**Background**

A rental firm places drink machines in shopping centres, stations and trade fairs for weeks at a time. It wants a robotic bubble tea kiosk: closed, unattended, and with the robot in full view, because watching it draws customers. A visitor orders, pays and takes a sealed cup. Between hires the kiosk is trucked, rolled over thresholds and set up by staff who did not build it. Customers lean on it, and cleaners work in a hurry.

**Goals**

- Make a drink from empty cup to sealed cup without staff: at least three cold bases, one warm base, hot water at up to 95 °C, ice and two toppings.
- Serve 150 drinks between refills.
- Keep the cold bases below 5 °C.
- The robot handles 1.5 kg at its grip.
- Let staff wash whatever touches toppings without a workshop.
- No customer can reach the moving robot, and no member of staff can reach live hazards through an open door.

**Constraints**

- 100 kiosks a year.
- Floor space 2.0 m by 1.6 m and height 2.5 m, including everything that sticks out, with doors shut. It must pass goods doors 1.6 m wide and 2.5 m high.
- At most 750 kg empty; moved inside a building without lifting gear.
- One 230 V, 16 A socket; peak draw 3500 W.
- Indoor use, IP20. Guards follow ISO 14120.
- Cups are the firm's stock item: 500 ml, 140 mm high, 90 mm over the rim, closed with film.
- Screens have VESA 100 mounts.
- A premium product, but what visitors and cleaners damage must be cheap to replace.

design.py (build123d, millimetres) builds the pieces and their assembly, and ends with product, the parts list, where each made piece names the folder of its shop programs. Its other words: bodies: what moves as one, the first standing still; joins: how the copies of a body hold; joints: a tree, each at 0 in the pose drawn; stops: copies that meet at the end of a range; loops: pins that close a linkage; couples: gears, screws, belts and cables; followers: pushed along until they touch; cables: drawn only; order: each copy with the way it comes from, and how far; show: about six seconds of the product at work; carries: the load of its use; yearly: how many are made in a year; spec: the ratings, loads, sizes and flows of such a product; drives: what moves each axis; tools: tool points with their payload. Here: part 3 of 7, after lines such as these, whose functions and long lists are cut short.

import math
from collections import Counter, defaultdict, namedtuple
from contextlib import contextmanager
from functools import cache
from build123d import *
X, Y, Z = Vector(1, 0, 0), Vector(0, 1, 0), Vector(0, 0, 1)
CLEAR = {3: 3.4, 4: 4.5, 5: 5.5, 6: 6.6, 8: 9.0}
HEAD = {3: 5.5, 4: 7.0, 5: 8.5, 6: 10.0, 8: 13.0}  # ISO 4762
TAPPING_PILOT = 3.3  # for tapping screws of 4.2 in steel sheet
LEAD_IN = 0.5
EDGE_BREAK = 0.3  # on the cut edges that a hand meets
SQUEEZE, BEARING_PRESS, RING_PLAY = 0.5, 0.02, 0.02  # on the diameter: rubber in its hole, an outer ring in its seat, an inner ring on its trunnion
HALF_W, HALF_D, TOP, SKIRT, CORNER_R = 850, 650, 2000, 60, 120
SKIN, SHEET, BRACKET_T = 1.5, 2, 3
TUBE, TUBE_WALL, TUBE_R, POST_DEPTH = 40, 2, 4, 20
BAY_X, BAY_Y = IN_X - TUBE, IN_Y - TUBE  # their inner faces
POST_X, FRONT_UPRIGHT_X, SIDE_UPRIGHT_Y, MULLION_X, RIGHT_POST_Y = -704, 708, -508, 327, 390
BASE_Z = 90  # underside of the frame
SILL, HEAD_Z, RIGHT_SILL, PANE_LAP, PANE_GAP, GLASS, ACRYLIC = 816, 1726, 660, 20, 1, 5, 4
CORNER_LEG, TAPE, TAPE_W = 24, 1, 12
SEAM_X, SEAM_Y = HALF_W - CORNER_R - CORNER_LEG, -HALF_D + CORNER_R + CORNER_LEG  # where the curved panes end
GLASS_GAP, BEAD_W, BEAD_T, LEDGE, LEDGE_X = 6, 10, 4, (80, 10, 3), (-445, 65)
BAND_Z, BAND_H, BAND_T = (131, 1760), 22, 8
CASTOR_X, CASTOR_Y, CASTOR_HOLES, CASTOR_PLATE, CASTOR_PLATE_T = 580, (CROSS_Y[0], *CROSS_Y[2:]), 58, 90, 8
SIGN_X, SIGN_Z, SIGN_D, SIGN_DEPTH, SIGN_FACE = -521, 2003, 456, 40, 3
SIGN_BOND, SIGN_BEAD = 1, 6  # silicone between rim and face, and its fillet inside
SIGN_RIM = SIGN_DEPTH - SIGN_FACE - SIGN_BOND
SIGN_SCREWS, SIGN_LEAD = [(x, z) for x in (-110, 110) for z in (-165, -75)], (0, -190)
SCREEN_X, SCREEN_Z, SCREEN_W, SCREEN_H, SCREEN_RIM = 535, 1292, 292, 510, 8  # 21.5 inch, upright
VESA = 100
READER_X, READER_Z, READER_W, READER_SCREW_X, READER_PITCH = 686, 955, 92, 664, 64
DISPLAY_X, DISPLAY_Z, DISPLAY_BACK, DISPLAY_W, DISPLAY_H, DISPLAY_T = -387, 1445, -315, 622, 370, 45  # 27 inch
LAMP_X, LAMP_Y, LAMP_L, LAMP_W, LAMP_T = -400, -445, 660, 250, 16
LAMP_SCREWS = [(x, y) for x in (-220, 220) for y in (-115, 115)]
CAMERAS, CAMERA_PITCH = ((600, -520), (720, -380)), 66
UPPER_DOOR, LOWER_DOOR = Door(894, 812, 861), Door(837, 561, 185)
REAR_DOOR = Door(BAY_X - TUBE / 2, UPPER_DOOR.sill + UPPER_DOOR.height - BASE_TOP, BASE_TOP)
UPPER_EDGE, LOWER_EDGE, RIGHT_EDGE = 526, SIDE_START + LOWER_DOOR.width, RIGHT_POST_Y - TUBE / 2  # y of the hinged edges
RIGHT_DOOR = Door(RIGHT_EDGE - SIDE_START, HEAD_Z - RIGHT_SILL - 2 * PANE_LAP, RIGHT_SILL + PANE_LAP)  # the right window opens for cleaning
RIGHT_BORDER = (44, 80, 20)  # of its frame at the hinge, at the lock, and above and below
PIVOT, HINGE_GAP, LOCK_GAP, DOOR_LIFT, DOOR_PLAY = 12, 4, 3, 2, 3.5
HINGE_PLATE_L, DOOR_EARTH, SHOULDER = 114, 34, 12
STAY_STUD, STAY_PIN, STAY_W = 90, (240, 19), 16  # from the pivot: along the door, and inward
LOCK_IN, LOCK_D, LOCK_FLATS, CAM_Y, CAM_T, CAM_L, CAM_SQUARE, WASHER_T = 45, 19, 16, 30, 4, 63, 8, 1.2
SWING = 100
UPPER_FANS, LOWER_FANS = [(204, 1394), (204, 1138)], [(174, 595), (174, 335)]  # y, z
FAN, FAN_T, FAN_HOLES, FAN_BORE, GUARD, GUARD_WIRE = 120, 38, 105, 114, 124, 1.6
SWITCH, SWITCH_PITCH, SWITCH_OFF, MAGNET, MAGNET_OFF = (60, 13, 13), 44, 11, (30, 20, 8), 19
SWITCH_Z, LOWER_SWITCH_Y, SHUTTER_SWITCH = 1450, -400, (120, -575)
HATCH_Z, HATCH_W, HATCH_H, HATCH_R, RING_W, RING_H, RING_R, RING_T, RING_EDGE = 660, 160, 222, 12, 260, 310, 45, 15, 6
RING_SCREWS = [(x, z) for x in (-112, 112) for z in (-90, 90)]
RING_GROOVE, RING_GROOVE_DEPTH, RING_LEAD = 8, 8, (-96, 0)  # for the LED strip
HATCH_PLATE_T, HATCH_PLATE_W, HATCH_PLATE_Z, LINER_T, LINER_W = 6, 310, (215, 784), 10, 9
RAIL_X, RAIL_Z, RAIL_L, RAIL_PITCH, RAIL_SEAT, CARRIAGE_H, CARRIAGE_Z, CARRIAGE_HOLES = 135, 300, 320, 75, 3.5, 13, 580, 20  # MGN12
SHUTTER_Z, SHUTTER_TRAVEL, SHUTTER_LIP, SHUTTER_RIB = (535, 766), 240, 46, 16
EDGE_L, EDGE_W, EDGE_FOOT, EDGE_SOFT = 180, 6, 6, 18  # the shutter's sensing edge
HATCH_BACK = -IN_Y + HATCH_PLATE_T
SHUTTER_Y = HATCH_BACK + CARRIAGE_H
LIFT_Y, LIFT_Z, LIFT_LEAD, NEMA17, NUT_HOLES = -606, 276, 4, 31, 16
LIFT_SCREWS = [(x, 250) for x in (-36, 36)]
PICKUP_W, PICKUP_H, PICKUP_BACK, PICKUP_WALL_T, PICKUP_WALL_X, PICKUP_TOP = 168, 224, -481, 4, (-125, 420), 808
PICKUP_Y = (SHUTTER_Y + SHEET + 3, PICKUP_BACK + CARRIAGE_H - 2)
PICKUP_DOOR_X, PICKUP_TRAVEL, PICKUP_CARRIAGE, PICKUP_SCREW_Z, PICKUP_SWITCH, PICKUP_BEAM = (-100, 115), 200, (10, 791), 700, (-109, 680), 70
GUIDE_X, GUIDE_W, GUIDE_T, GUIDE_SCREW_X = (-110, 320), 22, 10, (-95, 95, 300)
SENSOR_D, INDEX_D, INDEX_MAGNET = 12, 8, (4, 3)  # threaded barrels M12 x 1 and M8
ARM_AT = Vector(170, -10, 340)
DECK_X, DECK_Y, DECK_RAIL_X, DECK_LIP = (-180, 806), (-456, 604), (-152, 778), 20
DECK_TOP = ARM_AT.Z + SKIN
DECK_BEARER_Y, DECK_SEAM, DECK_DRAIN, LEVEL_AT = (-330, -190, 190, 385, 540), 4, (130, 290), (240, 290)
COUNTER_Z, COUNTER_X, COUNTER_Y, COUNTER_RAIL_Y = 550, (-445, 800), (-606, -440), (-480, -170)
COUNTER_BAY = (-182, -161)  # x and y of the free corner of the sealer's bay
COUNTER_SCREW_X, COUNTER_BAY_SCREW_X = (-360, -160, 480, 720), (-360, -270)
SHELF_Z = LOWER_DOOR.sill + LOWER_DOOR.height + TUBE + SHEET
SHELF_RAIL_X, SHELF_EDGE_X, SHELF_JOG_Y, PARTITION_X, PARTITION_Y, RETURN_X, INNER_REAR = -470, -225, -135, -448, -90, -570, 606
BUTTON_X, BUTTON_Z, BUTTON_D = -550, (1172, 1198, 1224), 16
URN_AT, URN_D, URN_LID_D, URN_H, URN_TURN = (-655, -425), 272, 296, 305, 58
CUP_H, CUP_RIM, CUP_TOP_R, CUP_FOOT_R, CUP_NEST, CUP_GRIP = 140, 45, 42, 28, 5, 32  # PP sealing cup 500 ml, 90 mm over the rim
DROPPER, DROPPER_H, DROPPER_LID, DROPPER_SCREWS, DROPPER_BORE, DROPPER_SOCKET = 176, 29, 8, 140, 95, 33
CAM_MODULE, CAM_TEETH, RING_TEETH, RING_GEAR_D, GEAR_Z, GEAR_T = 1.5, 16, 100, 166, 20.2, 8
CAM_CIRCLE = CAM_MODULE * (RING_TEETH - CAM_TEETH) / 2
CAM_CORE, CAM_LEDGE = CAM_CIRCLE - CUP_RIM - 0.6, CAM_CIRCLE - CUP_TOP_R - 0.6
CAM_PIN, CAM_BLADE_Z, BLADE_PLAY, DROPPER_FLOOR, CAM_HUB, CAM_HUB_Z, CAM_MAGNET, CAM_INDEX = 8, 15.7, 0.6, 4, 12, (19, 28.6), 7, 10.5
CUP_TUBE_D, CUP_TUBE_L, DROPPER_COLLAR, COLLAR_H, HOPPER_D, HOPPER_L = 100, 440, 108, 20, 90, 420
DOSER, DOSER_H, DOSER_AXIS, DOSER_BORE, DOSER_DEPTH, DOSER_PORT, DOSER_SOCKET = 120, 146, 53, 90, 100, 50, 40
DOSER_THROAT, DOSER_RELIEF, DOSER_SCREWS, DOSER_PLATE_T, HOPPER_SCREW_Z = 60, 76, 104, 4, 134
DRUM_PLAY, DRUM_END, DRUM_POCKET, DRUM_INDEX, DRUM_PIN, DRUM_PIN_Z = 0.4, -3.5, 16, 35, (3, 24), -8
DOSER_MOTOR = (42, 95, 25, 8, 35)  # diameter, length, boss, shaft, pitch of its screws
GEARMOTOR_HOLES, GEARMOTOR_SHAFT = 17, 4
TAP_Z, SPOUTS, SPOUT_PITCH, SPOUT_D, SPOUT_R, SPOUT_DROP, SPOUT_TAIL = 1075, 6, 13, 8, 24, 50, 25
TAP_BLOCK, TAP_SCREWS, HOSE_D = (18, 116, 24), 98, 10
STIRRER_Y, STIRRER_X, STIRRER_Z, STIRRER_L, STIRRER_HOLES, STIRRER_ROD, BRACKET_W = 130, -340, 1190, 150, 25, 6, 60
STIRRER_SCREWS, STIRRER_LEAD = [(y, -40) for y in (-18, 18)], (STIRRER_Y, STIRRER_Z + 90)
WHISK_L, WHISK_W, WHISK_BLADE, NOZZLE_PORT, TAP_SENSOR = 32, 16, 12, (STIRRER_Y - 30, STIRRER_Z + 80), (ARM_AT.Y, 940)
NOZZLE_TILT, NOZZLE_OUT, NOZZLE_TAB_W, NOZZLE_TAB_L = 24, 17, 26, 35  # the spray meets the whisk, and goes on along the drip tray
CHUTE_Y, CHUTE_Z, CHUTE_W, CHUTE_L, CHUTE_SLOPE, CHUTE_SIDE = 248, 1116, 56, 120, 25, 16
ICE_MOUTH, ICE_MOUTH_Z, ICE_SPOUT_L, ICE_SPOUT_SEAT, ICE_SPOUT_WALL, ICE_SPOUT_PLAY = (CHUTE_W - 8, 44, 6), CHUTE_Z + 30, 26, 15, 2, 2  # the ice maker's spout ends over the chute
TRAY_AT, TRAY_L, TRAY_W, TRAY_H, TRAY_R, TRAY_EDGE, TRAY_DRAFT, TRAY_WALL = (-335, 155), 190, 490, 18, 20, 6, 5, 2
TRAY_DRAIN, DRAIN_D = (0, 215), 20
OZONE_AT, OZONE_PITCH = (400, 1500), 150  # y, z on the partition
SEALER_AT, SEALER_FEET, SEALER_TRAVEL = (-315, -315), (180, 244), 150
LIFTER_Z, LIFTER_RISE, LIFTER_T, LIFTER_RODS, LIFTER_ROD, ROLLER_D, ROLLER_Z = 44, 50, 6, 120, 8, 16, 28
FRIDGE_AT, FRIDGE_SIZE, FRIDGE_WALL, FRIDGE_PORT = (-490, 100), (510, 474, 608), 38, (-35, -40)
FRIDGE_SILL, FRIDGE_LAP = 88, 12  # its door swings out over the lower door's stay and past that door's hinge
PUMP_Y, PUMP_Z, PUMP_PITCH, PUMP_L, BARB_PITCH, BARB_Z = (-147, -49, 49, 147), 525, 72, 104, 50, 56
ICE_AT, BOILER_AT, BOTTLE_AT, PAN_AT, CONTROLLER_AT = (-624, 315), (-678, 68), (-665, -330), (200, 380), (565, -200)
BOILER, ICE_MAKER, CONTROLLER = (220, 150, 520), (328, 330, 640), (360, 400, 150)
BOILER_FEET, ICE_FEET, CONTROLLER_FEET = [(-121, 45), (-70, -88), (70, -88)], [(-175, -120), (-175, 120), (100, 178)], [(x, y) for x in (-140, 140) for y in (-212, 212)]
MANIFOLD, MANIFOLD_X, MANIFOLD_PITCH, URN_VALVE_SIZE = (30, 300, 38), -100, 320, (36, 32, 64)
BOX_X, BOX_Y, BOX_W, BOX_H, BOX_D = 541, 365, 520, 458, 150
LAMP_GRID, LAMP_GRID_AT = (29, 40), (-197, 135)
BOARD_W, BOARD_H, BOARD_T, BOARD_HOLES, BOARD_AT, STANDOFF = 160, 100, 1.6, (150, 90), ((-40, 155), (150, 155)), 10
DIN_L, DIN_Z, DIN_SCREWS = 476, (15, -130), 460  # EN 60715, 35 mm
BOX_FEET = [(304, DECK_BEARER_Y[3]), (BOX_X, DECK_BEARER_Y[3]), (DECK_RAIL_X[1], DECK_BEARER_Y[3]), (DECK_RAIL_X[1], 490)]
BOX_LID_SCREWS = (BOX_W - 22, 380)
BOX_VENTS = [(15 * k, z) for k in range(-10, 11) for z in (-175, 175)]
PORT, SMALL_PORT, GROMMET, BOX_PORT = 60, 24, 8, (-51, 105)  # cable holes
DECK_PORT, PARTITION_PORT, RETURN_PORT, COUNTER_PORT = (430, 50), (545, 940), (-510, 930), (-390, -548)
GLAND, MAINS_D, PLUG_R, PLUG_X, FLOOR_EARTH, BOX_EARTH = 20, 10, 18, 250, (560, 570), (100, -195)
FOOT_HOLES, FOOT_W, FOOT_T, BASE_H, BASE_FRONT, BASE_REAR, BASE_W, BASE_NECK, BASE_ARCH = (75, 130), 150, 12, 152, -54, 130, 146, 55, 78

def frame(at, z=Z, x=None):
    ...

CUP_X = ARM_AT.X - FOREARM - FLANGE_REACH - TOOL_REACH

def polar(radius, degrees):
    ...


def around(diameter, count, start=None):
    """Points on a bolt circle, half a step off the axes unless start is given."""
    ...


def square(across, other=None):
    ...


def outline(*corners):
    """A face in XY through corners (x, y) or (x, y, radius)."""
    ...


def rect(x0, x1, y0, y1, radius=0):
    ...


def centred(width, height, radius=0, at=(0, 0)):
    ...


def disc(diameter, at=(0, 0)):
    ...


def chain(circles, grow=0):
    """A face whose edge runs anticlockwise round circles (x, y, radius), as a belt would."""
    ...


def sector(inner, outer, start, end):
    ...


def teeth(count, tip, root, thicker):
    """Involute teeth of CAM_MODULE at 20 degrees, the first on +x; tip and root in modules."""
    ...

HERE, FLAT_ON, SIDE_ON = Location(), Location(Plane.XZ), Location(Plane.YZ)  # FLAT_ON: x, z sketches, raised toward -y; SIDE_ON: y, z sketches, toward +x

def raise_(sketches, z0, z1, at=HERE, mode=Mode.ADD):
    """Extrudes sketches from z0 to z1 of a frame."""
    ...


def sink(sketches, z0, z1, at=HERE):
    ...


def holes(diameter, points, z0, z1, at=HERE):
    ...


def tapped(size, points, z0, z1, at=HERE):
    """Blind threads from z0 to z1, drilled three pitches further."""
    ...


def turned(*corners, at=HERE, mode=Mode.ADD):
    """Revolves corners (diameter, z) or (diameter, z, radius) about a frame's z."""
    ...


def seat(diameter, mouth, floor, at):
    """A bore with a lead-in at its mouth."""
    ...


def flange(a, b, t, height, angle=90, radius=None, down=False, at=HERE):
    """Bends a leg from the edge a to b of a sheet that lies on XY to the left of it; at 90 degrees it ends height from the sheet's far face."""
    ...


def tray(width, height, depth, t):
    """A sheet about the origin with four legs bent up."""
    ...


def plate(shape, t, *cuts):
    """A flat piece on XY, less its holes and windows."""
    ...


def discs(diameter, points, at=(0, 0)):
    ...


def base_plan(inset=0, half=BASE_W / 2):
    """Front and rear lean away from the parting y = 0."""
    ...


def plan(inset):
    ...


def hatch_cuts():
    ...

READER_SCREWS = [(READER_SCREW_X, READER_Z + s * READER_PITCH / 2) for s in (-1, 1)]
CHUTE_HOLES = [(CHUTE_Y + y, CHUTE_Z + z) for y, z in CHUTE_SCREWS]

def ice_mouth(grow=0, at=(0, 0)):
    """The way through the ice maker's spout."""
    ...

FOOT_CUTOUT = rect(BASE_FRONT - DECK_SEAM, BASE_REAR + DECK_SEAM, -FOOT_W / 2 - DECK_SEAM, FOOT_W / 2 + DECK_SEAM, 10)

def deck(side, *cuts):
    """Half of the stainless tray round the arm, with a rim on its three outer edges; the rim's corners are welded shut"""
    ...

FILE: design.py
@cache
def make_deck_sealant():
    """In the seam between the decks, and round the arm's foot."""
    with BuildPart() as part:
        raise_([FOOT_CUTOUT, rect(DECK_X[0] - ARM_AT.X, DECK_X[1] - ARM_AT.X, -DECK_SEAM / 2, DECK_SEAM / 2)], 0, SKIN)
        raise_([centred(2 * SKIN, DECK_SEAM, 0, (x - ARM_AT.X - math.copysign(SKIN, x), 0)) for x in DECK_X], SKIN, DECK_LIP)
        sink(base_plan(half=FOOT_W / 2), 0, SKIN)
    return part.part


BOX_AT = frame((BOX_X, BOX_Y, DECK_TOP + BOX_H / 2), Y, -X)
BOX_HOLE = (BOX_X - BOX_PORT[0], BOX_Y + BOX_PORT[1])


@cache
def make_front_deck():
    return deck(-1)


@cache
def make_rear_deck():
    return deck(1, disc(PORT, DECK_PORT), disc(PORT + 4, BOX_HOLE), disc(DRAIN_D, DECK_DRAIN), disc(SENSOR_D + 0.3, LEVEL_AT), *discs(CLEAR[4], BOX_FEET))


COUNTER_SCREWS = [(x, COUNTER_RAIL_Y[0]) for x in COUNTER_SCREW_X] + [(x, COUNTER_RAIL_Y[1]) for x in COUNTER_BAY_SCREW_X]

GUIDE_Y = PICKUP_BACK + CARRIAGE_H + SHEET + 1 + GUIDE_W / 2
GUIDE_SCREWS = [(x, GUIDE_Y) for x in GUIDE_SCREW_X]


@cache
def make_counter():
    (x0, x1), (y0, y1), tongue, lip = COUNTER_X, COUNTER_Y, RING_W / 2, PICKUP_Y[0]
    shape = outline((x0, y0, 3), (-tongue, y0), (-tongue, lip, 3), (tongue, lip, 3), (tongue, y0), (x1, y0, 3), (x1, y1, 3), (COUNTER_BAY[0], y1, 20), (*COUNTER_BAY, 10), (x0, COUNTER_BAY[1], 3))
    return plate(shape, SHEET, *discs(CLEAR[4], COUNTER_SCREWS), *discs(TAPPING_PILOT, square(*SEALER_FEET), SEALER_AT), *discs(TAPPING_PILOT, GUIDE_SCREWS), disc(PORT, COUNTER_PORT), *discs(CLEAR[4], around(SWITCH_PITCH, 2, 0), SHUTTER_SWITCH))


# ---------------------------------------------------------------- Doors, panes, lights and sign


def door_size(door):
    return door.width - HINGE_GAP - LOCK_GAP, door.height - 2 * DOOR_LIFT - DOOR_PLAY


def door_frame(door, hinge_edge, toward_lock, inward):
    """At the middle of the door's outer face: x toward the lock, z into the cabinet."""
    width, height = door_size(door)
    return frame(Vector(*hinge_edge, door.sill + DOOR_LIFT + height / 2) + toward_lock * (HINGE_GAP + width / 2), inward, toward_lock)


DOORS = {
    "upper door": ("Upper door", UPPER_DOOR, door_frame(UPPER_DOOR, (-HALF_W, UPPER_EDGE), -Y, X), UPPER_FANS),
    "lower door": ("Lower door", LOWER_DOOR, door_frame(LOWER_DOOR, (-HALF_W, LOWER_EDGE), -Y, X), LOWER_FANS),
    "rear left door": ("Rear door", REAR_DOOR, door_frame(REAR_DOOR, (-BAY_X, HALF_D), X, -Y), []),
    "rear right door": ("Rear door", REAR_DOOR, door_frame(REAR_DOOR, (BAY_X, HALF_D), -X, -Y), []),
    "right door": ("Right door", RIGHT_DOOR, door_frame(RIGHT_DOOR, (HALF_W, RIGHT_EDGE), -Y, -X), []),
}


def fan_spots(body):
    return [tuple((DOORS[body][2].inverse() * Pos(-HALF_W, y, z)).position)[:2] for y, z in DOORS[body][3]]


def right_window(grow=0):
    """In the right door's frame."""
    width, height = door_size(RIGHT_DOOR)
    return RIGHT_BORDER[0] - width / 2 - grow, width / 2 - RIGHT_BORDER[1] + grow, RIGHT_BORDER[2] - height / 2 - grow, height / 2 - RIGHT_BORDER[2] + grow


@cache
def make_door(body):
    width, height = door_size(DOORS[body][1])
    with BuildPart() as part:
        tray(width, height, 2 * PIVOT, SKIN)
        holes(8.3, [(PIVOT - width / 2, PIVOT)], -height / 2, height / 2, FLAT_ON)
        sink(Pos(width / 2 - LOCK_IN, 0) * (disc(LOCK_D + 0.3) & centred(LOCK_FLATS + 0.3, 2 * LOCK_D)), 0, SKIN)
        if body == "right door":
            sink(rect(*right_window(), 6), 0, SKIN)
        for spot in fan_spots(body):
            sink([disc(FAN_BORE, spot), *discs(CLEAR[4], square(FAN_HOLES), spot)], 0, SKIN)
    return part.part


@cache
def make_hinge_plate():
    """About the pivot; it doubles the door's flange, and takes the studs for its earth strap and its stay."""
    half = PIVOT - 2 * SKIN
    return plate(rect(SKIN - PIVOT, HINGE_PLATE_L - PIVOT, -half, half), BRACKET_T, disc(8.3), disc(5, (DOOR_EARTH, 0)), disc(5, (STAY_STUD, 0)))


@cache
def make_door_stay():
    """About its stud on the door; the slot's far end meets the pin on the sill when the door is wide open."""
    shut, wide = (math.dist(polar(STAY_STUD, -angle), STAY_PIN) for angle in (0, SWING))
    return plate(rect(-STAY_W / 2, wide + 12, -STAY_W / 2, STAY_W / 2, 7), SHEET, disc(5.3), rect(shut - 9, wide + 4, -4.2, 4.2, 4.2))


@cache
def make_lock_cam():
    return plate(rect(-12, CAM_L, -12, 12, 8), CAM_T, centred(CAM_SQUARE + 0.1, CAM_SQUARE + 0.1))


@cache
def make_corner_pane():
    """x = 0 is where its bend starts; its legs are taped to the two posts."""
    radius, height = CORNER_R - SKIN + TAPE, HEAD_Z - SILL - 2 * PANE_GAP
    with BuildPart() as part:
        raise_(rect(-CORNER_LEG + PANE_GAP, 0, 0, height), 0, ACRYLIC)
        flange((0, 0), (0, height), ACRYLIC, radius + ACRYLIC + CORNER_LEG - PANE_GAP, radius=radius, down=True)
    return part.part


@cache
def make_glazing_tape():
    return plate(rect(-TAPE_W / 2, TAPE_W / 2, 0, HEAD_Z - SILL - 2 * PANE_GAP), TAPE)


def window_line(window, by):
    return rect(*(v + s * by for v, s in zip(window, (1, -1, 1, -1))))


FRONT_PANE, RIGHT_PANE = (GLASS_GAP - SEAM_X, MULLION_X - GLASS_GAP, SILL + GLASS_GAP, HEAD_Z - GLASS_GAP), right_window(BEAD_W + 2)


@cache
def make_pane(window):
    return plate(rect(*window), GLASS)


@cache
def make_pane_bead(window):
    return plate(rect(*window), BEAD_T, window_line(window, BEAD_W))


@cache
def make_light_band():
    path = Wire([e for e in plan(0).edges() if e.center().Y < HALF_D - 1])
    with BuildPart() as part:
        sweep(frame((-HALF_W, HALF_D, 0), Y, -X) * outline((0, -BAND_H / 2), (BAND_T, -BAND_H / 2, 6), (BAND_T, BAND_H / 2, 6), (0, BAND_H / 2)), path)
    return part.part


@cache
def make_sign_back():
    return plate(disc(SIGN_D - 2 * SKIN), SHEET, *discs(CLEAR[5], SIGN_SCREWS), disc(GROMMET, SIGN_LEAD))


@cache
def make_sign_rim():
    with BuildPart() as part:
        raise_(disc(SIGN_D) - disc(SIGN_D - 2 * SKIN), 0, SIGN_RIM)
        chamfer(part.edges().filter_by(GeomType.CIRCLE).group_by(SortBy.RADIUS)[-1], EDGE_BREAK)
    return part.part


@cache
def make_sign_bead():
    """z = 0 is the rim's edge. It gives as the acrylic face grows in the warmth."""
    bore = SIGN_D - 2 * SKIN
    with BuildPart() as part:
        turned((bore, 0), (SIGN_D, 0), (SIGN_D, SIGN_BOND), (bore - 2 * SIGN_BEAD, SIGN_BOND), (bore, -SIGN_BEAD))
    return part.part


@cache
def make_sign_face():
    return plate(disc(SIGN_D), SIGN_FACE)


@cache
def make_sign_lamp():
    return plate(disc(220) - disc(150), 6)


# ---------------------------------------------------------------- Hatch


def ring_line(out):
    return centred(HATCH_W + 2 * out, HATCH_H + 2 * out, HATCH_R + out)


RING_GROOVE_OUT = -RING_LEAD[0] - HATCH_W / 2


@cache
def make_hatch_ring():
    with BuildPart() as part:
        raise_(centred(RING_W, RING_H, RING_R) - ring_line(0), 0, RING_T)
        fillet(part.faces().sort_by(Axis.Z)[-1].edges(), RING_EDGE)
        sink(ring_line(RING_GROOVE_OUT + RING_GROOVE / 2) - ring_line(RING_GROOVE_OUT - RING_GROOVE / 2), 0, RING_GROOVE_DEPTH)
        tapped(4, RING_SCREWS, 0, 10)
    return part.part


@cache
def make_hatch_lamp():
    return plate(ring_line(RING_GROOVE_OUT + 2.5) - ring_line(RING_GROOVE_OUT - 2.5), 2)


RAIL_SCREWS = [RAIL_Z + 10 + RAIL_PITCH * k for k in range(5)]


@cache
def make_hatch_plate():
    threads = discs(3, [(s * RAIL_X, z) for s in (-1, 1) for z in RAIL_SCREWS]) + discs(4, LIFT_SCREWS)
    return plate(rect(-HATCH_PLATE_W / 2, HATCH_PLATE_W / 2, *HATCH_PLATE_Z, 5), HATCH_PLATE_T, *hatch_cuts(), *threads)


@cache
def make_hatch_liner():
    return plate(ring_line(LINER_W) - ring_line(0), LINER_T)


SHUTTER_AT = Pos(0, SHUTTER_Y + SHEET, 0) * FLAT_ON
CARRIAGE_SCREWS = [(s * RAIL_X + x, CARRIAGE_Z + z) for s in (-1, 1) for x, z in square(CARRIAGE_HOLES)]


@cache
def make_shutter():
    half, edge, lip = HATCH_PLATE_W / 2, SHUTTER_Z[0] + 2 * SHEET, SHUTTER_AT.inverse() * Pos(0, LIFT_Y, SHUTTER_Z[0])
    with BuildPart() as part:
        raise_(rect(-half, half, edge, SHUTTER_Z[1]), 0, SHEET)
        flange((-half, edge), (half, edge), SHEET, SHUTTER_LIP, down=True)
        flange((half, edge), (half, SHUTTER_Z[1]), SHEET, SHUTTER_RIB, down=True)
        flange((-half, SHUTTER_Z[1]), (-half, edge), SHEET, SHUTTER_RIB, down=True)
        holes(CLEAR[3], CARRIAGE_SCREWS, 0, SHEET)
        sink([disc(10.4), *discs(CLEAR[3], around(NUT_HOLES, 2, 0))], 0, SHEET, lip)
    return part.part


@cache
def make_lift_bracket():
    """About the lift screw."""
    t, front = BRACKET_T, HATCH_BACK - LIFT_Y
    with BuildPart() as part:
        raise_(rect(-46, 46, front + 2 * t, 24), 0, t)
        flange((-46, front + 2 * t), (46, front + 2 * t), t, 42, down=True)
        sink([disc(22.4), *discs(CLEAR[3], square(NEMA17))], 0, t)
        holes(CLEAR[4], [(x, z - LIFT_Z) for x, z in LIFT_SCREWS], -front, -front - t, FLAT_ON)
    return part.part


@cache
def make_safety_edge():
    """z = 0 is the shutter's steel edge, which stops short of the hatch's lintel."""
    with BuildPart() as part:
        raise_(rect(-EDGE_W / 2, EDGE_W / 2, -EDGE_FOOT, EDGE_SOFT, 1.5), -EDGE_L / 2, EDGE_L / 2, SIDE_ON)
        sink([rect(-SHEET / 2, SHEET / 2, -EDGE_FOOT, 0), rect(1 - EDGE_W / 2, EDGE_W / 2 - 1, 3, EDGE_SOFT - 2, 1.5)], -EDGE_L / 2, EDGE_L / 2, SIDE_ON)
    return part.part


PICKUP_RAIL = frame((PICKUP_CARRIAGE[0] + CARRIAGE_Z, PICKUP_BACK, PICKUP_CARRIAGE[1]), Y, -Z)
PICKUP_LIP = frame((PICKUP_DOOR_X[1], PICKUP_BACK + LIFT_Y - HATCH_BACK, PICKUP_SCREW_Z), -X, Z)
PICKUP_MOTOR = PICKUP_LIP * Pos(0, 0, LIFT_Z - SHUTTER_Z[0])
PICKUP_WALL_AT, PICKUP_DOOR_AT = (Pos(0, PICKUP_BACK + y, 0) * FLAT_ON for y in (0, CARRIAGE_H + SHEET))
PICKUP_BRACKET_SCREWS = [(PICKUP_MOTOR.position.X + LIFT_Z - z, PICKUP_SCREW_Z + x) for x, z in LIFT_SCREWS]


@cache
def make_pickup_side():
    """One side and half of the roof."""
    half, edge = (PICKUP_Y[1] - PICKUP_Y[0]) / 2, PICKUP_H - 2 * SHEET
    with BuildPart() as part:
        raise_(rect(-half, half, 0, edge), 0, SHEET)
        flange((half, edge), (-half, edge), SHEET, PICKUP_W / 2)
        holes(SENSOR_D + 0.3, [(0, PICKUP_BEAM)], 0, SHEET)
    return part.part


@cache
def make_pickup_wall():
    (x0, x1), half, lintel = PICKUP_WALL_X, PICKUP_W / 2 + 0.2, COUNTER_Z + PICKUP_H + 0.2
    shape = outline((x0, COUNTER_Z), (-half, COUNTER_Z), (-half, lintel, 4), (half, lintel, 4), (half, COUNTER_Z), (x1, COUNTER_Z), (x1, PICKUP_TOP, 8), (x0, PICKUP_TOP, 8))
    threads = discs(3, [(PICKUP_RAIL.position.X - z, PICKUP_CARRIAGE[1]) for z in RAIL_SCREWS]) + discs(4, PICKUP_BRACKET_SCREWS) + discs(4, around(SWITCH_PITCH, 2, 90), PICKUP_SWITCH)
    return plate(shape, PICKUP_WALL_T, *threads)


@cache
def make_pickup_door():
    edge, top = PICKUP_DOOR_X[1] - 2 * SHEET, PICKUP_TOP
    with BuildPart() as part:
        raise_(outline((PICKUP_DOOR_X[0], COUNTER_Z + 2, 3), (edge - 6, COUNTER_Z + 2, 3), (edge - 6, COUNTER_Z + GUIDE_T + 6), (edge, COUNTER_Z + GUIDE_T + 6), (edge, top), (PICKUP_DOOR_X[0], top, 3)), 0, SHEET)
        flange((edge, COUNTER_Z + GUIDE_T + 6), (edge, top), SHEET, SHUTTER_LIP, down=True)
        sink(discs(CLEAR[3], square(CARRIAGE_HOLES), PICKUP_CARRIAGE), 0, SHEET)
        sink([disc(10.4), *discs(CLEAR[3], around(NUT_HOLES, 2, 0))], 0, SHEET, PICKUP_DOOR_AT.inverse() * PICKUP_LIP)
    return part.part


@cache
def make_pickup_guide():
    """Backs the door's lower edge against a push from the hatch."""
    return plate(rect(*GUIDE_X, GUIDE_Y - GUIDE_W / 2, GUIDE_Y + GUIDE_W / 2, 4), GUIDE_T, *discs(CLEAR[4], GUIDE_SCREWS))


# ---------------------------------------------------------------- Stations

CAM_SPOTS = around(2 * CAM_CIRCLE, 4, 0)
MOTOR_NOTCH = centred(40, 24, 0, CAM_SPOTS[0])
DROPPER_INDEX, HUB_SCREW = (-CAM_CIRCLE, CAM_INDEX), (0, CAM_HUB_Z[1] - 2.1)
GEARMOTOR_SCREWS = [(0, s * GEARMOTOR_HOLES / 2) for s in (-1, 1)]


def dropper_line():
    return chain([c for a in range(0, 360, 90) for c in ((0, 0, DROPPER / 2), (*polar(DROPPER_SCREWS / math.sqrt(2), a + 45), 9))])


def hexagon(across_flats):
    return outline(*around(across_flats / math.cos(math.pi / 6), 6, 0))


def d_bore(play=0):
    return disc(GEARMOTOR_SHAFT + play) & rect(-9, GEARMOTOR_SHAFT / 2 - 0.5 + play / 2, -9, 9)


@cache
def make_dropper_housing():
    with BuildPart() as part:
        raise_(dropper_line(), 0, DROPPER_H)
        sink([disc(DROPPER_BORE), *discs(CAM_PIN + 0.4, CAM_SPOTS), *discs(CLEAR[4], square(DROPPER_SCREWS))], 0, DROPPER_H)
        holes(2 * CAM_LEDGE + 2, CAM_SPOTS, DROPPER_FLOOR, DROPPER_H)
        holes(RING_GEAR_D + 0.6, [(0, 0)], GEAR_Z, DROPPER_H)
    return part.part


@cache
def make_dropper_lid():
    top = DROPPER_H + DROPPER_LID
    with BuildPart() as part:
        raise_(dropper_line(), DROPPER_H, top)
        raise_(disc(DROPPER_COLLAR), top, top + COLLAR_H)
        sink([disc(DROPPER_BORE), *discs(CAM_PIN + 0.4, CAM_SPOTS), *discs(CLEAR[4], square(DROPPER_SCREWS)), *discs(CLEAR[3], GEARMOTOR_SCREWS, CAM_SPOTS[0])], DROPPER_H, top)
        holes(CUP_TUBE_D + 0.5, [(0, 0)], DROPPER_SOCKET, top + COLLAR_H)
        sink(MOTOR_NOTCH, top, top + COLLAR_H)
        holes(INDEX_D, [DROPPER_INDEX], DROPPER_H, top)
        sink(discs(6, GEARMOTOR_SCREWS, CAM_SPOTS[0]), DROPPER_H, DROPPER_H + 4)
    return part.part


def dropper_cam():
    """The blade, toward +x, holds the stack while the ramp under it pushes the lowest cup off the ledge."""
    ledge_top, gear_top = CAM_BLADE_Z - CUP_NEST + BLADE_PLAY, GEAR_Z + GEAR_T + 0.4
    with BuildPart() as ramp:
        raise_(sector(CAM_CORE - 1, CAM_LEDGE, -85, 100), ledge_top - 3, CAM_BLADE_Z)
        sink(outline((-25, CAM_BLADE_Z - 0.2), (25, ledge_top - 3.2), (25, 0), (-25, 0)), -25, 25, SIDE_ON)
    with BuildPart() as part:
        raise_(disc(2 * CAM_CORE), DROPPER_FLOOR, GEAR_Z - 0.6)
        raise_(sector(CAM_CORE - 1, CAM_LEDGE, 110, 275), ledge_top - 3, ledge_top)
        add(ramp.part)
        raise_(teeth(CAM_TEETH, 1, 1.25, -0.15), GEAR_Z - 0.6, gear_top)
        raise_(disc(CAM_PIN), 0.5, DROPPER_FLOOR)
        sink(disc(2 * CAM_CORE - 5) - disc(CAM_PIN + 3), DROPPER_FLOOR, GEAR_Z - 5)
    return part.part


@cache
def make_dropper_cam():
    with BuildPart() as part:
        add(dropper_cam())
        raise_(disc(CAM_PIN), CAM_HUB_Z[1], DROPPER_SOCKET)
        holes(INDEX_MAGNET[0] + 0.1, [(0, CAM_MAGNET)], CAM_HUB_Z[1] - INDEX_MAGNET[1], CAM_HUB_Z[1])
    return part.part


@cache
def make_dropper_drive_cam():
    with BuildPart() as part:
        add(dropper_cam())
        sink(Rot(0, 0, 30) * hexagon(CAM_HUB + 0.2), CAM_HUB_Z[0] - 0.5, DROPPER_H)
    return part.part


@cache
def make_cam_hub():
    with BuildPart() as part:
        raise_(Rot(0, 0, 30) * hexagon(CAM_HUB), *CAM_HUB_Z)
        raise_(disc(CAM_PIN - 0.5), CAM_HUB_Z[1], DROPPER_SOCKET + 1)
        sink(d_bore(0.02), CAM_HUB_Z[0], DROPPER_SOCKET + 1)
        holes(3, [HUB_SCREW], 0, CAM_HUB, SIDE_ON)
    return part.part


@cache
def make_dropper_ring():
    with BuildPart() as part:
        raise_(disc(RING_GEAR_D) - teeth(RING_TEETH, 1.25, 0.8, 0.2), GEAR_Z, GEAR_Z + GEAR_T)
    return part.part


TUBE_WALLS = {"Cup tube": 2, "Hopper": 3}


@cache
def make_cup_tube():
    return plate(disc(CUP_TUBE_D) - disc(CUP_TUBE_D - 2 * TUBE_WALLS["Cup tube"]), CUP_TUBE_L)


@cache
def make_hopper():
    return plate(disc(HOPPER_D) - disc(HOPPER_D - 2 * TUBE_WALLS["Hopper"]), HOPPER_L)


DRUM_AT = frame((0, DOSER / 2, DOSER_AXIS), Y)  # at the doser's rear face
FUNNEL_D = HOPPER_D - 2 * TUBE_WALLS["Hopper"]
FUNNEL_Z = (DOSER_H - DOSER_SOCKET, DOSER_H - DOSER_SOCKET + (FUNNEL_D - DOSER_THROAT) / 2)  # 45 degrees
HOPPER_SCREW, THUMB_L = (0, DOSER_AXIS - HOPPER_SCREW_Z), 20
DRUM_SLOT = centred(DRUM_PIN[0] + 0.1, sum(DRUM_PIN) + 1, (DRUM_PIN[0] + 0.1) / 2)


@cache
def make_doser_body():
    with BuildPart() as part:
        raise_(centred(DOSER, DOSER), 0, DOSER_H)
        seat(DOSER_BORE, 0, -DOSER_DEPTH, DRUM_AT)
        seat(HOPPER_D + 0.4, DOSER_H, FUNNEL_Z[0], HERE)
        holes(DOSER_RELIEF, [(0, 0)], DOSER_AXIS, FUNNEL_Z[0])
        holes(DOSER_PORT, [(0, 0)], 0, DOSER_AXIS)
        tapped(5, around(DOSER_SCREWS, 2, 0), 0, THUMB_L)
        tapped(5, around(DOSER_SCREWS, 2, 0), 0, -THUMB_L, DRUM_AT)
        holes(5, [HOPPER_SCREW], 0, -THUMB_L, DRUM_AT)
    return part.part


def seat_room():
    """The funnel and the throat, six pearls wide, down to the drum."""
    with BuildPart() as part:
        turned((0, DOSER_AXIS + 25), (DOSER_THROAT - 1, DOSER_AXIS + 25), (DOSER_THROAT, FUNNEL_Z[0]), (FUNNEL_D, FUNNEL_Z[1]), (0, FUNNEL_Z[1]))
        holes(DOSER_BORE - DRUM_PLAY - SQUEEZE, [(0, 0)], 0, -DOSER, DRUM_AT)
    return part.part


@cache
def make_doser_seal():
    """The hopper stands on its rim. Its lip lies on the drum, keeps the syrup in, and gives way to a pearl that stands out of the pocket."""
    (low, high), lip, rim = FUNNEL_Z, DOSER_AXIS + 25, HOPPER_D + 0.4 + SQUEEZE
    with BuildPart() as part:
        turned((DOSER_THROAT - 1, lip), (DOSER_THROAT + 3, lip), (DOSER_THROAT + 6, low), (rim, low), (rim, high), (FUNNEL_D, high), (DOSER_THROAT, low))
        holes(DOSER_BORE - DRUM_PLAY - SQUEEZE, [(0, 0)], 0, -DOSER, DRUM_AT)
    return part.part


@cache
def make_doser_drum():
    """One turn tips a pocketful of topping into the cup. It pulls off the motor's cross pin for washing; z = 0 is the doser's rear face."""
    d = DOSER_BORE - DRUM_PLAY
    with BuildPart() as part:
        turned((0, 0.2 - DOSER_DEPTH), (d - 1, 0.2 - DOSER_DEPTH), (d, 0.7 - DOSER_DEPTH), (d, DRUM_END - LEAD_IN), (d - 1, DRUM_END), (0, DRUM_END))
        holes(DOSER_MOTOR[3] + 0.2, [(0, 0)], DRUM_END, -18)
        sink(DRUM_SLOT, DRUM_END, DRUM_PIN_Z - DRUM_PIN[0] / 2 - 0.1)
        holes(DOSER_PORT, [(0, -DOSER / 2)], d / 2, d / 2 - DRUM_POCKET, SIDE_ON)
        holes(INDEX_MAGNET[0] - 0.1, [(DRUM_INDEX, 0)], DRUM_END, DRUM_END - INDEX_MAGNET[1])
    return part.part


@cache
def make_doser_plate():
    cuts = [disc(DOSER_MOTOR[2] + 0.3), disc(INDEX_D, (0, -DRUM_INDEX)), *discs(CLEAR[3], around(DOSER_MOTOR[4], 2, 0)), *discs(CLEAR[5], around(DOSER_SCREWS, 2, 0))]
    return plate(centred(DOSER, DOSER_BORE + 10, 8), DOSER_PLATE_T, *cuts)


SPOUT_SPOTS = [(SPOUT_PITCH * (k - (SPOUTS - 1) / 2), 0) for k in range(SPOUTS)]
SPOUT_SCREWS, SPOUT_REACH = [(x, TAP_BLOCK[0] / 2) for x, _ in SPOUT_SPOTS], CUP_X - PARTITION_X


@cache
def make_tap_block():
    with BuildPart() as part:
        raise_(centred(*TAP_BLOCK[1:], 4), 0, TAP_BLOCK[0])
        holes(CLEAR[4], around(TAP_SCREWS, 2, 0), 0, TAP_BLOCK[0])
        for spot in SPOUT_SPOTS:
            seat(SPOUT_D + 0.2, TAP_BLOCK[0], 0, Pos(*spot))
        holes(4, SPOUT_SCREWS, 0, -TAP_BLOCK[2] / 2, FLAT_ON)
    return part.part


@cache
def make_spout():
    """x = 0 is the partition's face."""
    with BuildPart() as part:
        with BuildLine(Plane.XZ) as path:
            FilletPolyline((-SPOUT_TAIL, 0), (SPOUT_REACH, 0), (SPOUT_REACH, -SPOUT_DROP), radius=SPOUT_R)
        sweep(frame((-SPOUT_TAIL, 0, 0), X) * (disc(SPOUT_D) - disc(SPOUT_D - 2)), path.line)
    return part.part


NOZZLE_AT = Pos(0, -BRACKET_W / 2, -BRACKET_T) * Rot(NOZZLE_TILT, 0, 0) * Pos(0, -NOZZLE_OUT, 2 * BRACKET_T)  # on the bracket's tab


@cache
def make_stirrer_bracket():
    """About the stirrer's axis."""
    back, half, t = PARTITION_X - STIRRER_X, BRACKET_W / 2, BRACKET_T
    with BuildPart() as part:
        raise_(outline((back + 2 * t, -half), (26, -half, 12), (26, half, 12), (back + 2 * t, half)), 0, t)
        flange((back + 2 * t, half), (back + 2 * t, -half), t, 57, down=True)
        flange((-NOZZLE_TAB_W / 2, -half), (NOZZLE_TAB_W / 2, -half), t, NOZZLE_TAB_L, angle=NOZZLE_TILT, down=True)
        sink([disc(13.3), *discs(CLEAR[3], around(STIRRER_HOLES, 2, 90))], 0, t)
        holes(SENSOR_D + 0.3, [(0, 0)], 0, -t, NOZZLE_AT)
        holes(CLEAR[4], STIRRER_SCREWS, back, back + t, SIDE_ON)
    return part.part


@cache
def make_stirrer_rod():
    return plate(disc(STIRRER_ROD), STIRRER_L)


@cache
def make_stirrer_disc():
    """Two blades, pitched at 45 degrees."""
    x, y = WHISK_L / 2, WHISK_W / 2
    with BuildPart() as part:
        raise_(outline(*((s * u, s * v) for s in (1, -1) for u, v in ((x, 3 - y), (x, y), (x - WHISK_BLADE, y), (x - WHISK_BLADE, y - 3)))) - disc(STIRRER_ROD + 0.1), 0, SHEET)
        for s in (1, -1):
            flange((s * x, s * y), (s * (x - WHISK_BLADE), s * y), SHEET, WHISK_BLADE, angle=45)
    return part.part


CHUTE_UP = Vector(math.sin(math.radians(CHUTE_SLOPE)), 0, math.cos(math.radians(CHUTE_SLOPE)))
CHUTE_AT = frame(Vector(PARTITION_X + 2 * SKIN, CHUTE_Y, CHUTE_Z) + CHUTE_UP * SKIN, CHUTE_UP, Y.cross(CHUTE_UP))


@cache
def make_ice_chute():
    half = CHUTE_W / 2 - 2 * SKIN
    with BuildPart() as part:
        raise_(rect(0, CHUTE_L, -half, half), 0, SKIN)
        flange((CHUTE_SIDE, -half), (CHUTE_L, -half), SKIN, 24)
        flange((CHUTE_L, half), (CHUTE_SIDE, half), SKIN, 24)
        flange((0, half), (0, -half), SKIN, 36, angle=90 + CHUTE_SLOPE, down=True)
        holes(TAPPING_PILOT, CHUTE_HOLES, PARTITION_X, PARTITION_X + SKIN, CHUTE_AT.inverse() * SIDE_ON)
    return part.part


def tray_form(inset, top=TRAY_H):
    """The drip tray as a solid, with its draft and round corners."""
    with BuildPart() as part:
        extrude(Pos(0, 0, inset) * centred(TRAY_L - 2 * inset, TRAY_W - 2 * inset, TRAY_R - inset), top - inset, taper=-TRAY_DRAFT)
        fillet(part.faces().sort_by(Axis.Z)[0].edges(), TRAY_EDGE - inset)
    return part.part


@cache
def make_drip_tray():
    with BuildPart() as part:
        add(tray_form(0))
        add(tray_form(TRAY_WALL), mode=Mode.SUBTRACT)
        holes(DRAIN_D, [TRAY_DRAIN], 0, TRAY_WALL)
    return part.part


LAMP_SPOTS = [(LAMP_GRID_AT[0] + LAMP_GRID[0] * i, LAMP_GRID_AT[1] + LAMP_GRID[1] * j) for i in (-1.5, -0.5, 0.5, 1.5) for j in (-1, 0, 1)]
DIN_SPOTS = [(s * DIN_SCREWS / 2, z) for z in DIN_Z for s in (-1, 1)]
BOARD_SPOTS = [(u + x, v + y) for u, v in BOARD_AT for x, y in square(*BOARD_HOLES)]


@cache
def make_control_box():
    half, edge = BOX_H / 2 - 2 * SKIN, BOX_D - 2 * SKIN
    with BuildPart() as part:
        tray(BOX_W, BOX_H, edge, SKIN)
        for s in (1, -1):
            flange((-half, edge), (half, edge), SKIN, 20, down=True, at=frame((s * (BOX_W / 2 - SKIN), 0, 2 * edge), s * X, -s * Y))
        holes(TAPPING_PILOT, square(*BOX_LID_SCREWS), edge, BOX_D)
        sink([*discs(BUTTON_D + 0.2, LAMP_SPOTS), disc(5, BOX_EARTH), *discs(4.2, BOARD_SPOTS), *discs(TAPPING_PILOT, DIN_SPOTS)], 0, SKIN)
        holes(PORT, [BOX_PORT], -BOX_H / 2, BOX_H / 2, FLAT_ON)
        holes(CLEAR[4], [(BOX_X - x, y - BOX_Y) for x, y in BOX_FEET], 0, BOX_H / 2, FLAT_ON)
    return part.part


@cache
def make_control_box_lid():
    return plate(centred(BOX_W, BOX_H - 2, 3), SKIN, *(centred(10, 70, 5, spot) for spot in BOX_VENTS), *discs(CLEAR[4], square(*BOX_LID_SCREWS)))


@cache
def make_station_board():
    return plate(centred(BOARD_W, BOARD_H), BOARD_T, *discs(3.2, square(*BOARD_HOLES)))

# ---------------------------------------------------------------- Bought pieces, to their outside sizes


@cache
def make_screw(kind, size, length):
    with BuildPart() as part:
        if kind == "ISO4026":
            raise_(disc(size), -length, 0)
            sink(hexagon(size / 2), 0, -length / 2)
        elif kind == "ISO4762":
            turned((0, -length), (size, -length), (size, 0), (HEAD[size], 0), (HEAD[size], size, 0.1 * size), (0, size))
            sink(hexagon(0.8 * size), size, size / 2)
        elif kind == "ISO4017":
            raise_(disc(size), -length, 0)
            raise_(hexagon(13), 0, 5.3)
        else:
            head, high = (8, 3.4) if kind == "TAPPING" else (1.9 * size, 0.55 * size)
            turned((0, -length), (size, -length), (size, 0), (head, 0), (head, high, 0.8 * high), (0, high))
            sink(hexagon(0.6 * size), high, high / 2)
    return part.part


@cache
def make_nut(size, across_flats, height):
    return plate(hexagon(across_flats), height, disc(size))


@cache
def make_bush(bore, *steps):
    """Clinch parts, rivet nuts, buttons and the like: steps are (diameter, from, to)."""
    with BuildPart() as part:
        for diameter, z0, z1 in steps:
            raise_(disc(diameter), z0, z1)
        if bore:
            holes(bore, [(0, 0)], -100, 100)
    return part.part


@cache
def make_cable_bush(hole, wall=1.5, length=8):
    return make_bush(hole - 2 * wall, (hole + 6, 0, 2), (hole + SQUEEZE, -length, 0))


@cache
def make_block(length, width, height, radius=4):
    return plate(centred(length, width, radius), height)


@cache
def make_castor():
    """z = 0 is the top plate; the levelling foot is down."""
    height = BASE_Z - CASTOR_PLATE_T
    with BuildPart() as part:
        raise_(centred(74, 74, 6), -4, 0)
        holes(CLEAR[8], square(CASTOR_HOLES), -4, 0)
        turned((0, -4), (56, -4), (56, -16), (62, -50, 6), (30, -56), (30, 12 - height), (52, 12 - height, 3), (52, -height), (0, -height))
        raise_(disc(50, (36, 28 - height)), -13, 13, FLAT_ON)
    return part.part


@cache
def make_door_switch():
    return plate(centred(*SWITCH[:2], 2), SWITCH[2], *discs(CLEAR[4], around(SWITCH_PITCH, 2, 0)))


@cache
def make_gland():
    with BuildPart() as part:
        raise_(disc(GLAND), -9, 0)
        raise_(hexagon(24), 0, 6)
        turned((0, 6), (23, 6), (23, 27, 5), (0, 27))
        holes(MAINS_D, [(0, 0)], -9, 27)
    return part.part


@cache
def make_mains_plug():
    with BuildPart() as part:
        turned((0, 0), (14, 0), (16, 18), (2 * PLUG_R, 34), (2 * PLUG_R, 56), (0, 56))
        raise_(discs(4.8, around(19, 2, 0)), 56, 75)
    return part.part


@cache
def make_lock_barrel():
    end = PIVOT + CAM_Y - 2.1
    with BuildPart() as part:
        turned((13.1, -3.5), (22, -3.5), (25, -1), (25, 0), (LOCK_D, 0), (LOCK_D, 18), (17, 18), (17, end), (11.1, end), (11.1, 20), (13.1, 20))
        sink(disc(2 * LOCK_D) - centred(LOCK_FLATS, LOCK_D + 2), 0, end)
    return part.part


@cache
def make_lock_plug():
    top = PIVOT + CAM_Y
    with BuildPart() as part:
        turned((0, -3.5), (13, -3.5), (13, 19.95), (11, 19.95), (11, top - 2.05), (16, top - 2.05), (16, top), (0, top))
        raise_(centred(CAM_SQUARE, CAM_SQUARE), top, top + CAM_T - 0.2)
        holes(5, [(0, 0)], top + CAM_T, top - 9)
        sink(centred(2, 8), -3.5, 10)
    return part.part


@cache
def make_fan():
    with BuildPart() as part:
        raise_(centred(FAN, FAN, 6) - disc(FAN_BORE + 2), 0, FAN_T)
        raise_([disc(46), centred(FAN - 2, 6), centred(6, FAN - 2)], 0, 4)
        raise_(disc(45), 4, 34)
        for k in range(5):
            raise_(centred(26, 2), 18, 54, Pos(0, 0, 20) * Rot(0, 0, 72 * k) * frame((0, 0, 0), X, (0, 4, 3)))
        holes(4, square(FAN_HOLES), 0, FAN_T)
    return part.part


@cache
def make_finger_guard():
    with BuildPart() as part:
        raise_([Rot(0, 0, a) * centred(FAN_HOLES * math.sqrt(2), GUARD_WIRE) for a in (45, 135)] + discs(9, square(FAN_HOLES)), 0, GUARD_WIRE)
        raise_([disc(d + 2 * GUARD_WIRE) - disc(d) for d in range(18, FAN_BORE + 1, 16)], GUARD_WIRE / 2, 1.5 * GUARD_WIRE)
        holes(CLEAR[4], square(FAN_HOLES), 0, GUARD_WIRE)
    return part.part


@cache
def make_fan_guard():
    half = GUARD / 2
    with BuildPart() as part:
        raise_(centred(GUARD, GUARD, 6) - disc(FAN_BORE - 6), 0, 6)
        raise_(outline(*((*p, 6) for a in range(0, 360, 90) for p in (polar(math.hypot(half, 28), a - 24.3), polar(math.hypot(half, 28), a + 24.3)))) - disc(FAN_BORE - 6), 6, 13)
        raise_([disc(d + 4) - disc(d) for d in range(36, 100, 12)] + [disc(28)] + [Rot(0, 0, a) * centred(FAN_BORE, 3) for a in (45, 135)], 10, 13)
        raise_(disc(FAN_BORE), 4, 5)  # filter mat
        holes(CLEAR[4], square(FAN_HOLES), 0, 6)
    return part.part


def monitor(width, height, rim, front, back):
    """VESA 100 on its back; z = 0 is behind the bezel."""
    with BuildPart() as part:
        raise_(centred(width, height, 5), 0, front)
        raise_(centred(width - 2 * rim, height - 2 * rim, 3), -back, 0)
        sink(centred(width - 24, height - 34), front - 1, front)
        holes(4, square(VESA), -back, 10 - back)
    return part.part


@cache
def make_order_screen():
    return monitor(SCREEN_W, SCREEN_H, SCREEN_RIM, 5, SKIN + TUBE)


@cache
def make_display():
    return monitor(DISPLAY_W, DISPLAY_H, 70, 15, DISPLAY_T - 15)


@cache
def make_screen_glass(width, height):
    return plate(centred(width - 27, height - 37), 1)


READER_FOOT = 5  # clears the curved pane
READER_LINE = outline((-READER_FOOT, -58), (-READER_FOOT, 58), (-78, 58, 16), (-44, -50, 16))  # y, z
READER_FACE = frame((0, -61, 4), Vector(0, -108, -34), X)


@cache
def make_reader():
    with BuildPart() as part:
        raise_(READER_LINE, -READER_W / 2, READER_W / 2, SIDE_ON)
        fillet([e for f in part.faces().filter_by(Plane.YZ) for e in f.edges() if e.center().Y < -READER_FOOT - 1], 9)
        raise_(centred(40, 100, 6, (READER_SCREW_X - READER_X, 0)), 0, READER_FOOT, FLAT_ON)
        sink(centred(62, 66, 9), -2, 1, READER_FACE)
        holes(4, [(x - READER_X, z - READER_Z) for x, z in READER_SCREWS], 0, 10, FLAT_ON)
    return part.part


@cache
def make_reader_window():
    return plate(centred(62, 66, 9), 2)


@cache
def make_ceiling_lamp():
    with BuildPart() as part:
        raise_(centred(LAMP_L, LAMP_W, 90), 0, 3)
        raise_(centred(LAMP_L - 40, LAMP_W - 40, 70), 3, LAMP_T)
        fillet(part.faces().sort_by(Axis.Z)[-1].edges(), 8)
        holes(CLEAR[4], LAMP_SCREWS, 0, 3)
        holes(SMALL_PORT + 10, [(0, 0)], 0, 3)
    return part.part


@cache
def make_camera():
    with BuildPart() as part:
        turned((0, 0), (80, 0), (80, 3), (52, 3), (52, 48, 25), (0, 48))
        holes(CLEAR[4], around(CAMERA_PITCH, 2, 0), 0, 3)
        holes(SMALL_PORT + 10, [(0, 0)], 0, 3)
    return part.part


@cache
def make_urn():
    with BuildPart() as part:
        turned((0, 10), (URN_D - 14, 10), (URN_D - 14, 28), (URN_D, 28), (URN_D, URN_H), (URN_D - 30, URN_H), (URN_D - 30, 36, 20), (0, 36))
    return part.part


@cache
def make_urn_foot():
    with BuildPart() as part:
        turned((URN_D - 14, 0), (URN_D + 4, 0), (URN_D + 4, 28, 4), (URN_D - 14, 28))
    return part.part


@cache
def make_urn_lid():
    """With its grip, ribs and catches, and the bail standing up."""
    r, top = URN_LID_D / 2, URN_H + 42
    with BuildPart() as part:
        turned((0, URN_H + 14), (URN_D - 30, URN_H + 14), (URN_D - 30, URN_H), (URN_LID_D, URN_H), (URN_LID_D, top - 12, 5), (URN_LID_D - 24, top - 10, 3), (URN_LID_D - 34, top + 4, 6), (URN_LID_D - 90, top + 4, 6), (URN_LID_D - 110, top - 8), (0, top - 8))
        raise_(outline((-r + 40, top - 9), (r - 40, top - 9), (r - 55, top + 16, 12), (55 - r, top + 16, 12)), -16, 16, SIDE_ON)
        bail = lambda t: outline((-r - t, URN_H - 22), (r + t, URN_H - 22), (r + t, top + 68 + t, 95 + t), (-r - t, top + 68 + t, 95 + t))
        raise_(bail(6) - bail(-2), -14, 14, FLAT_ON)
        for s in (-1, 1):
            raise_(disc(30, (0, URN_H - 22)), s * URN_D / 2, s * (r + 6), SIDE_ON)
            raise_(disc(12, (0, URN_H - 22)), s * (r + 6), s * (r + 8), SIDE_ON)
            raise_(rect(-22, 22, URN_H + 2, top - 4, 5), s * (r - 16), s * (r + 4), FLAT_ON)
        raise_([Rot(0, 0, a) * centred(URN_LID_D - 80, 5) for a in (45, 90, 135)], top - 9, top + 3)
    return part.part


MANIFOLD_SCREWS = [(MANIFOLD_X, s * MANIFOLD_PITCH / 2) for s in (-1, 1)]


@cache
def make_fridge():
    (length, width, height), wall = FRIDGE_SIZE, FRIDGE_WALL
    with BuildPart() as part:
        raise_(centred(length, width, 8), 0, height)
        sink(rect(wall - length / 2, length / 2 - wall, wall - width / 2, width / 2 - wall), wall, height - wall)
        sink(rect(wall - width / 2, width / 2 - wall, FRIDGE_SILL, height - wall), -length / 2, 0, SIDE_ON)
        raise_(rect(-40, 240, width / 2, width / 2 + 130), 0, 260)  # compressor
        holes(PORT - 10, [FRIDGE_PORT], height - wall, height)
        holes(4, [(y + s * PUMP_PITCH / 2, PUMP_Z) for y in PUMP_Y for s in (-1, 1)], length / 2 - wall, length / 2 - wall + 10, SIDE_ON)
        holes(4, MANIFOLD_SCREWS, height - wall, height - wall + 10)
    return part.part


@cache
def make_fridge_door():
    half = FRIDGE_SIZE[1] / 2 - FRIDGE_WALL + FRIDGE_LAP
    with BuildPart() as part:
        raise_(rect(-half, half, FRIDGE_SILL - FRIDGE_LAP, FRIDGE_SIZE[2] - 4, 10), -FRIDGE_SIZE[0] / 2 - 40, -FRIDGE_SIZE[0] / 2, SIDE_ON)
    return part.part


BARREL = (212, 196, 430)
BARREL_SPOTS = square(BARREL[0] + 4, BARREL[1] + 2)


@cache
def make_barrel():
    with BuildPart() as part:
        raise_(centred(*BARREL[:2], 25), 0, BARREL[2])
        raise_(disc(60, (-55, 0)), BARREL[2], BARREL[2] + 18)
        sink(centred(BARREL[0] - 4, BARREL[1] - 4, 23), 2, BARREL[2] - 2)
        holes(12, [(-55, 0)], BARREL[2] - 2, BARREL[2] + 18)
    return part.part


@cache
def make_water_bottle():
    with BuildPart() as part:
        turned((0, 0), (270, 0, 20), (270, 360, 40), (56, 430, 15), (56, 490), (52, 490), (52, 428, 15), (266, 358, 38), (266, 2, 18), (0, 2))
    return part.part


@cache
def make_waste_pan():
    with BuildPart() as part:
        raise_(centred(290, 340, 30), 0, 110)
        sink(centred(286, 336, 28), 2, 110)
    return part.part


@cache
def make_pump():
    with BuildPart() as part:
        raise_(centred(PUMP_PITCH + 14, 40, 5), 0, 4)
        raise_(centred(60, 46, 6), 4, 40)
        raise_(disc(38), 40, PUMP_L)
        raise_(discs(SPOUT_D, around(BARB_PITCH, 2, 0)), 40, BARB_Z)
        holes(CLEAR[4], around(PUMP_PITCH, 2, 0), 0, 4)
    return part.part


@cache
def make_valve(size, pitch):
    """A block of solenoid valves on its foot."""
    with BuildPart() as part:
        raise_(centred(size[0], pitch + 12, 4), 0, 4)
        raise_(centred(*size[:2], 3), 4, size[2])
        holes(CLEAR[4], around(pitch, 2, 90), 0, 4)
    return part.part


def appliance(size, feet):
    """A case with lugs for its floor screws."""
    with BuildPart() as part:
        raise_(centred(*size[:2], 8), 0, size[2])
        raise_([centred(26, 26, 4, (x - math.copysign(5, x), y - math.copysign(5, y))) for x, y in feet], 0, SHEET)
        holes(CLEAR[4], feet, 0, SHEET)
    return part.part


@cache
def make_boiler():
    return appliance(BOILER, BOILER_FEET)


@cache
def make_arm_controller():
    return appliance(CONTROLLER, CONTROLLER_FEET)


ICE_OUTLET = Pos(ICE_MAKER[0] / 2, CHUTE_Y - ICE_AT[1], ICE_MOUTH_Z - SHELF_Z) * SIDE_ON


@cache
def make_ice_maker():
    with BuildPart() as part:
        add(appliance(ICE_MAKER, ICE_FEET))
        sink(ice_mouth(), -64, 0, ICE_OUTLET)
        sink(ice_mouth(ICE_SPOUT_WALL - SQUEEZE / 2), -ICE_SPOUT_SEAT, 0, ICE_OUTLET)
        sink([centred(240, 8, 0, (0, 60 + 20 * k)) for k in range(8)], -164, -160, SIDE_ON)
    return part.part


@cache
def make_ice_spout():
    """z = 0 is the ice maker's face. It pulls out for washing."""
    with BuildPart() as part:
        raise_(ice_mouth(ICE_SPOUT_WALL) - ice_mouth(), -ICE_SPOUT_SEAT, ICE_SPOUT_L)
    return part.part


@cache
def make_ozone_generator():
    with BuildPart() as part:
        raise_(centred(OZONE_PITCH + 16, 80, 4), 0, 2)
        raise_(centred(OZONE_PITCH - 20, 80, 4), 2, 55)
        holes(CLEAR[4], around(OZONE_PITCH, 2, 0), 0, 2)
    return part.part


SEALER_TRAY_Z, SEALER_RING = 170, 30
LIFTER_SPOTS, LIFTER_LOW = [(SEALER_RING, s * LIFTER_RODS / 2) for s in (-1, 1)], LIFTER_Z - LIFTER_T


@cache
def make_sealer():
    slope, nose = LIFTER_RISE / SEALER_TRAVEL, SEALER_RING + SEALER_TRAVEL + 12
    ramp = lambda x: (x, ROLLER_Z + slope * (x - SEALER_RING) - ROLLER_D / 2 * math.hypot(1, slope))
    with BuildPart() as part:
        raise_(outline((-120, 0), (120, 0), (120, 380, 10), (70, 450, 10), (-120, 450, 10)), -110, 110, FLAT_ON)
        raise_(centred(SEALER_FEET[0] + 30, SEALER_FEET[1] + 20, 5), 0, 2)
        holes(CLEAR[4], square(*SEALER_FEET), 0, 2)
        sink(rect(-105, 120, -80, 80), 16, 250)
        sink(rect(-100, SEALER_TRAVEL - 50, -90, 90), SEALER_TRAY_Z - 12.05, SEALER_TRAY_Z + 0.05)
        raise_(outline((0, 0), (nose, 0), ramp(nose), ramp(0)), -10, 10, FLAT_ON)
        raise_(outline((-100, 440), (100, 440), (110, 560, 25), (-110, 560, 25)), -112, -106, SIDE_ON)
        for y in (-88, 88):
            turned((0, -106), (16, -106), (16, -90), (165, -90), (165, -86), (120, -86), (120, 44), (165, 44), (165, 48), (24, 48), (24, 66), (0, 66), at=frame((0, y, 540), X))  # film reels
        sink([centred(110, 5, 0, (-20, 290 + 14 * k)) for k in range(7)], 107, 110, FLAT_ON)
    return part.part


@cache
def make_sealer_tray():
    with BuildPart() as part:
        raise_([rect(-100, 115, -79.9, 79.9), rect(-100, -50, -89.9, 89.9)], SEALER_TRAY_Z - 12, SEALER_TRAY_Z)
        raise_(disc(112, (SEALER_RING, 0)), SEALER_TRAY_Z, SEALER_TRAY_Z + 16)
        holes(2 * CUP_TOP_R + 0.8, [(SEALER_RING, 0)], 0, 250)
        raise_(discs(LIFTER_ROD, LIFTER_SPOTS), LIFTER_LOW - 0.1, SEALER_TRAY_Z - 12)
        raise_(discs(LIFTER_ROD + 6, LIFTER_SPOTS), LIFTER_LOW - 4, LIFTER_LOW - 0.1)
    return part.part
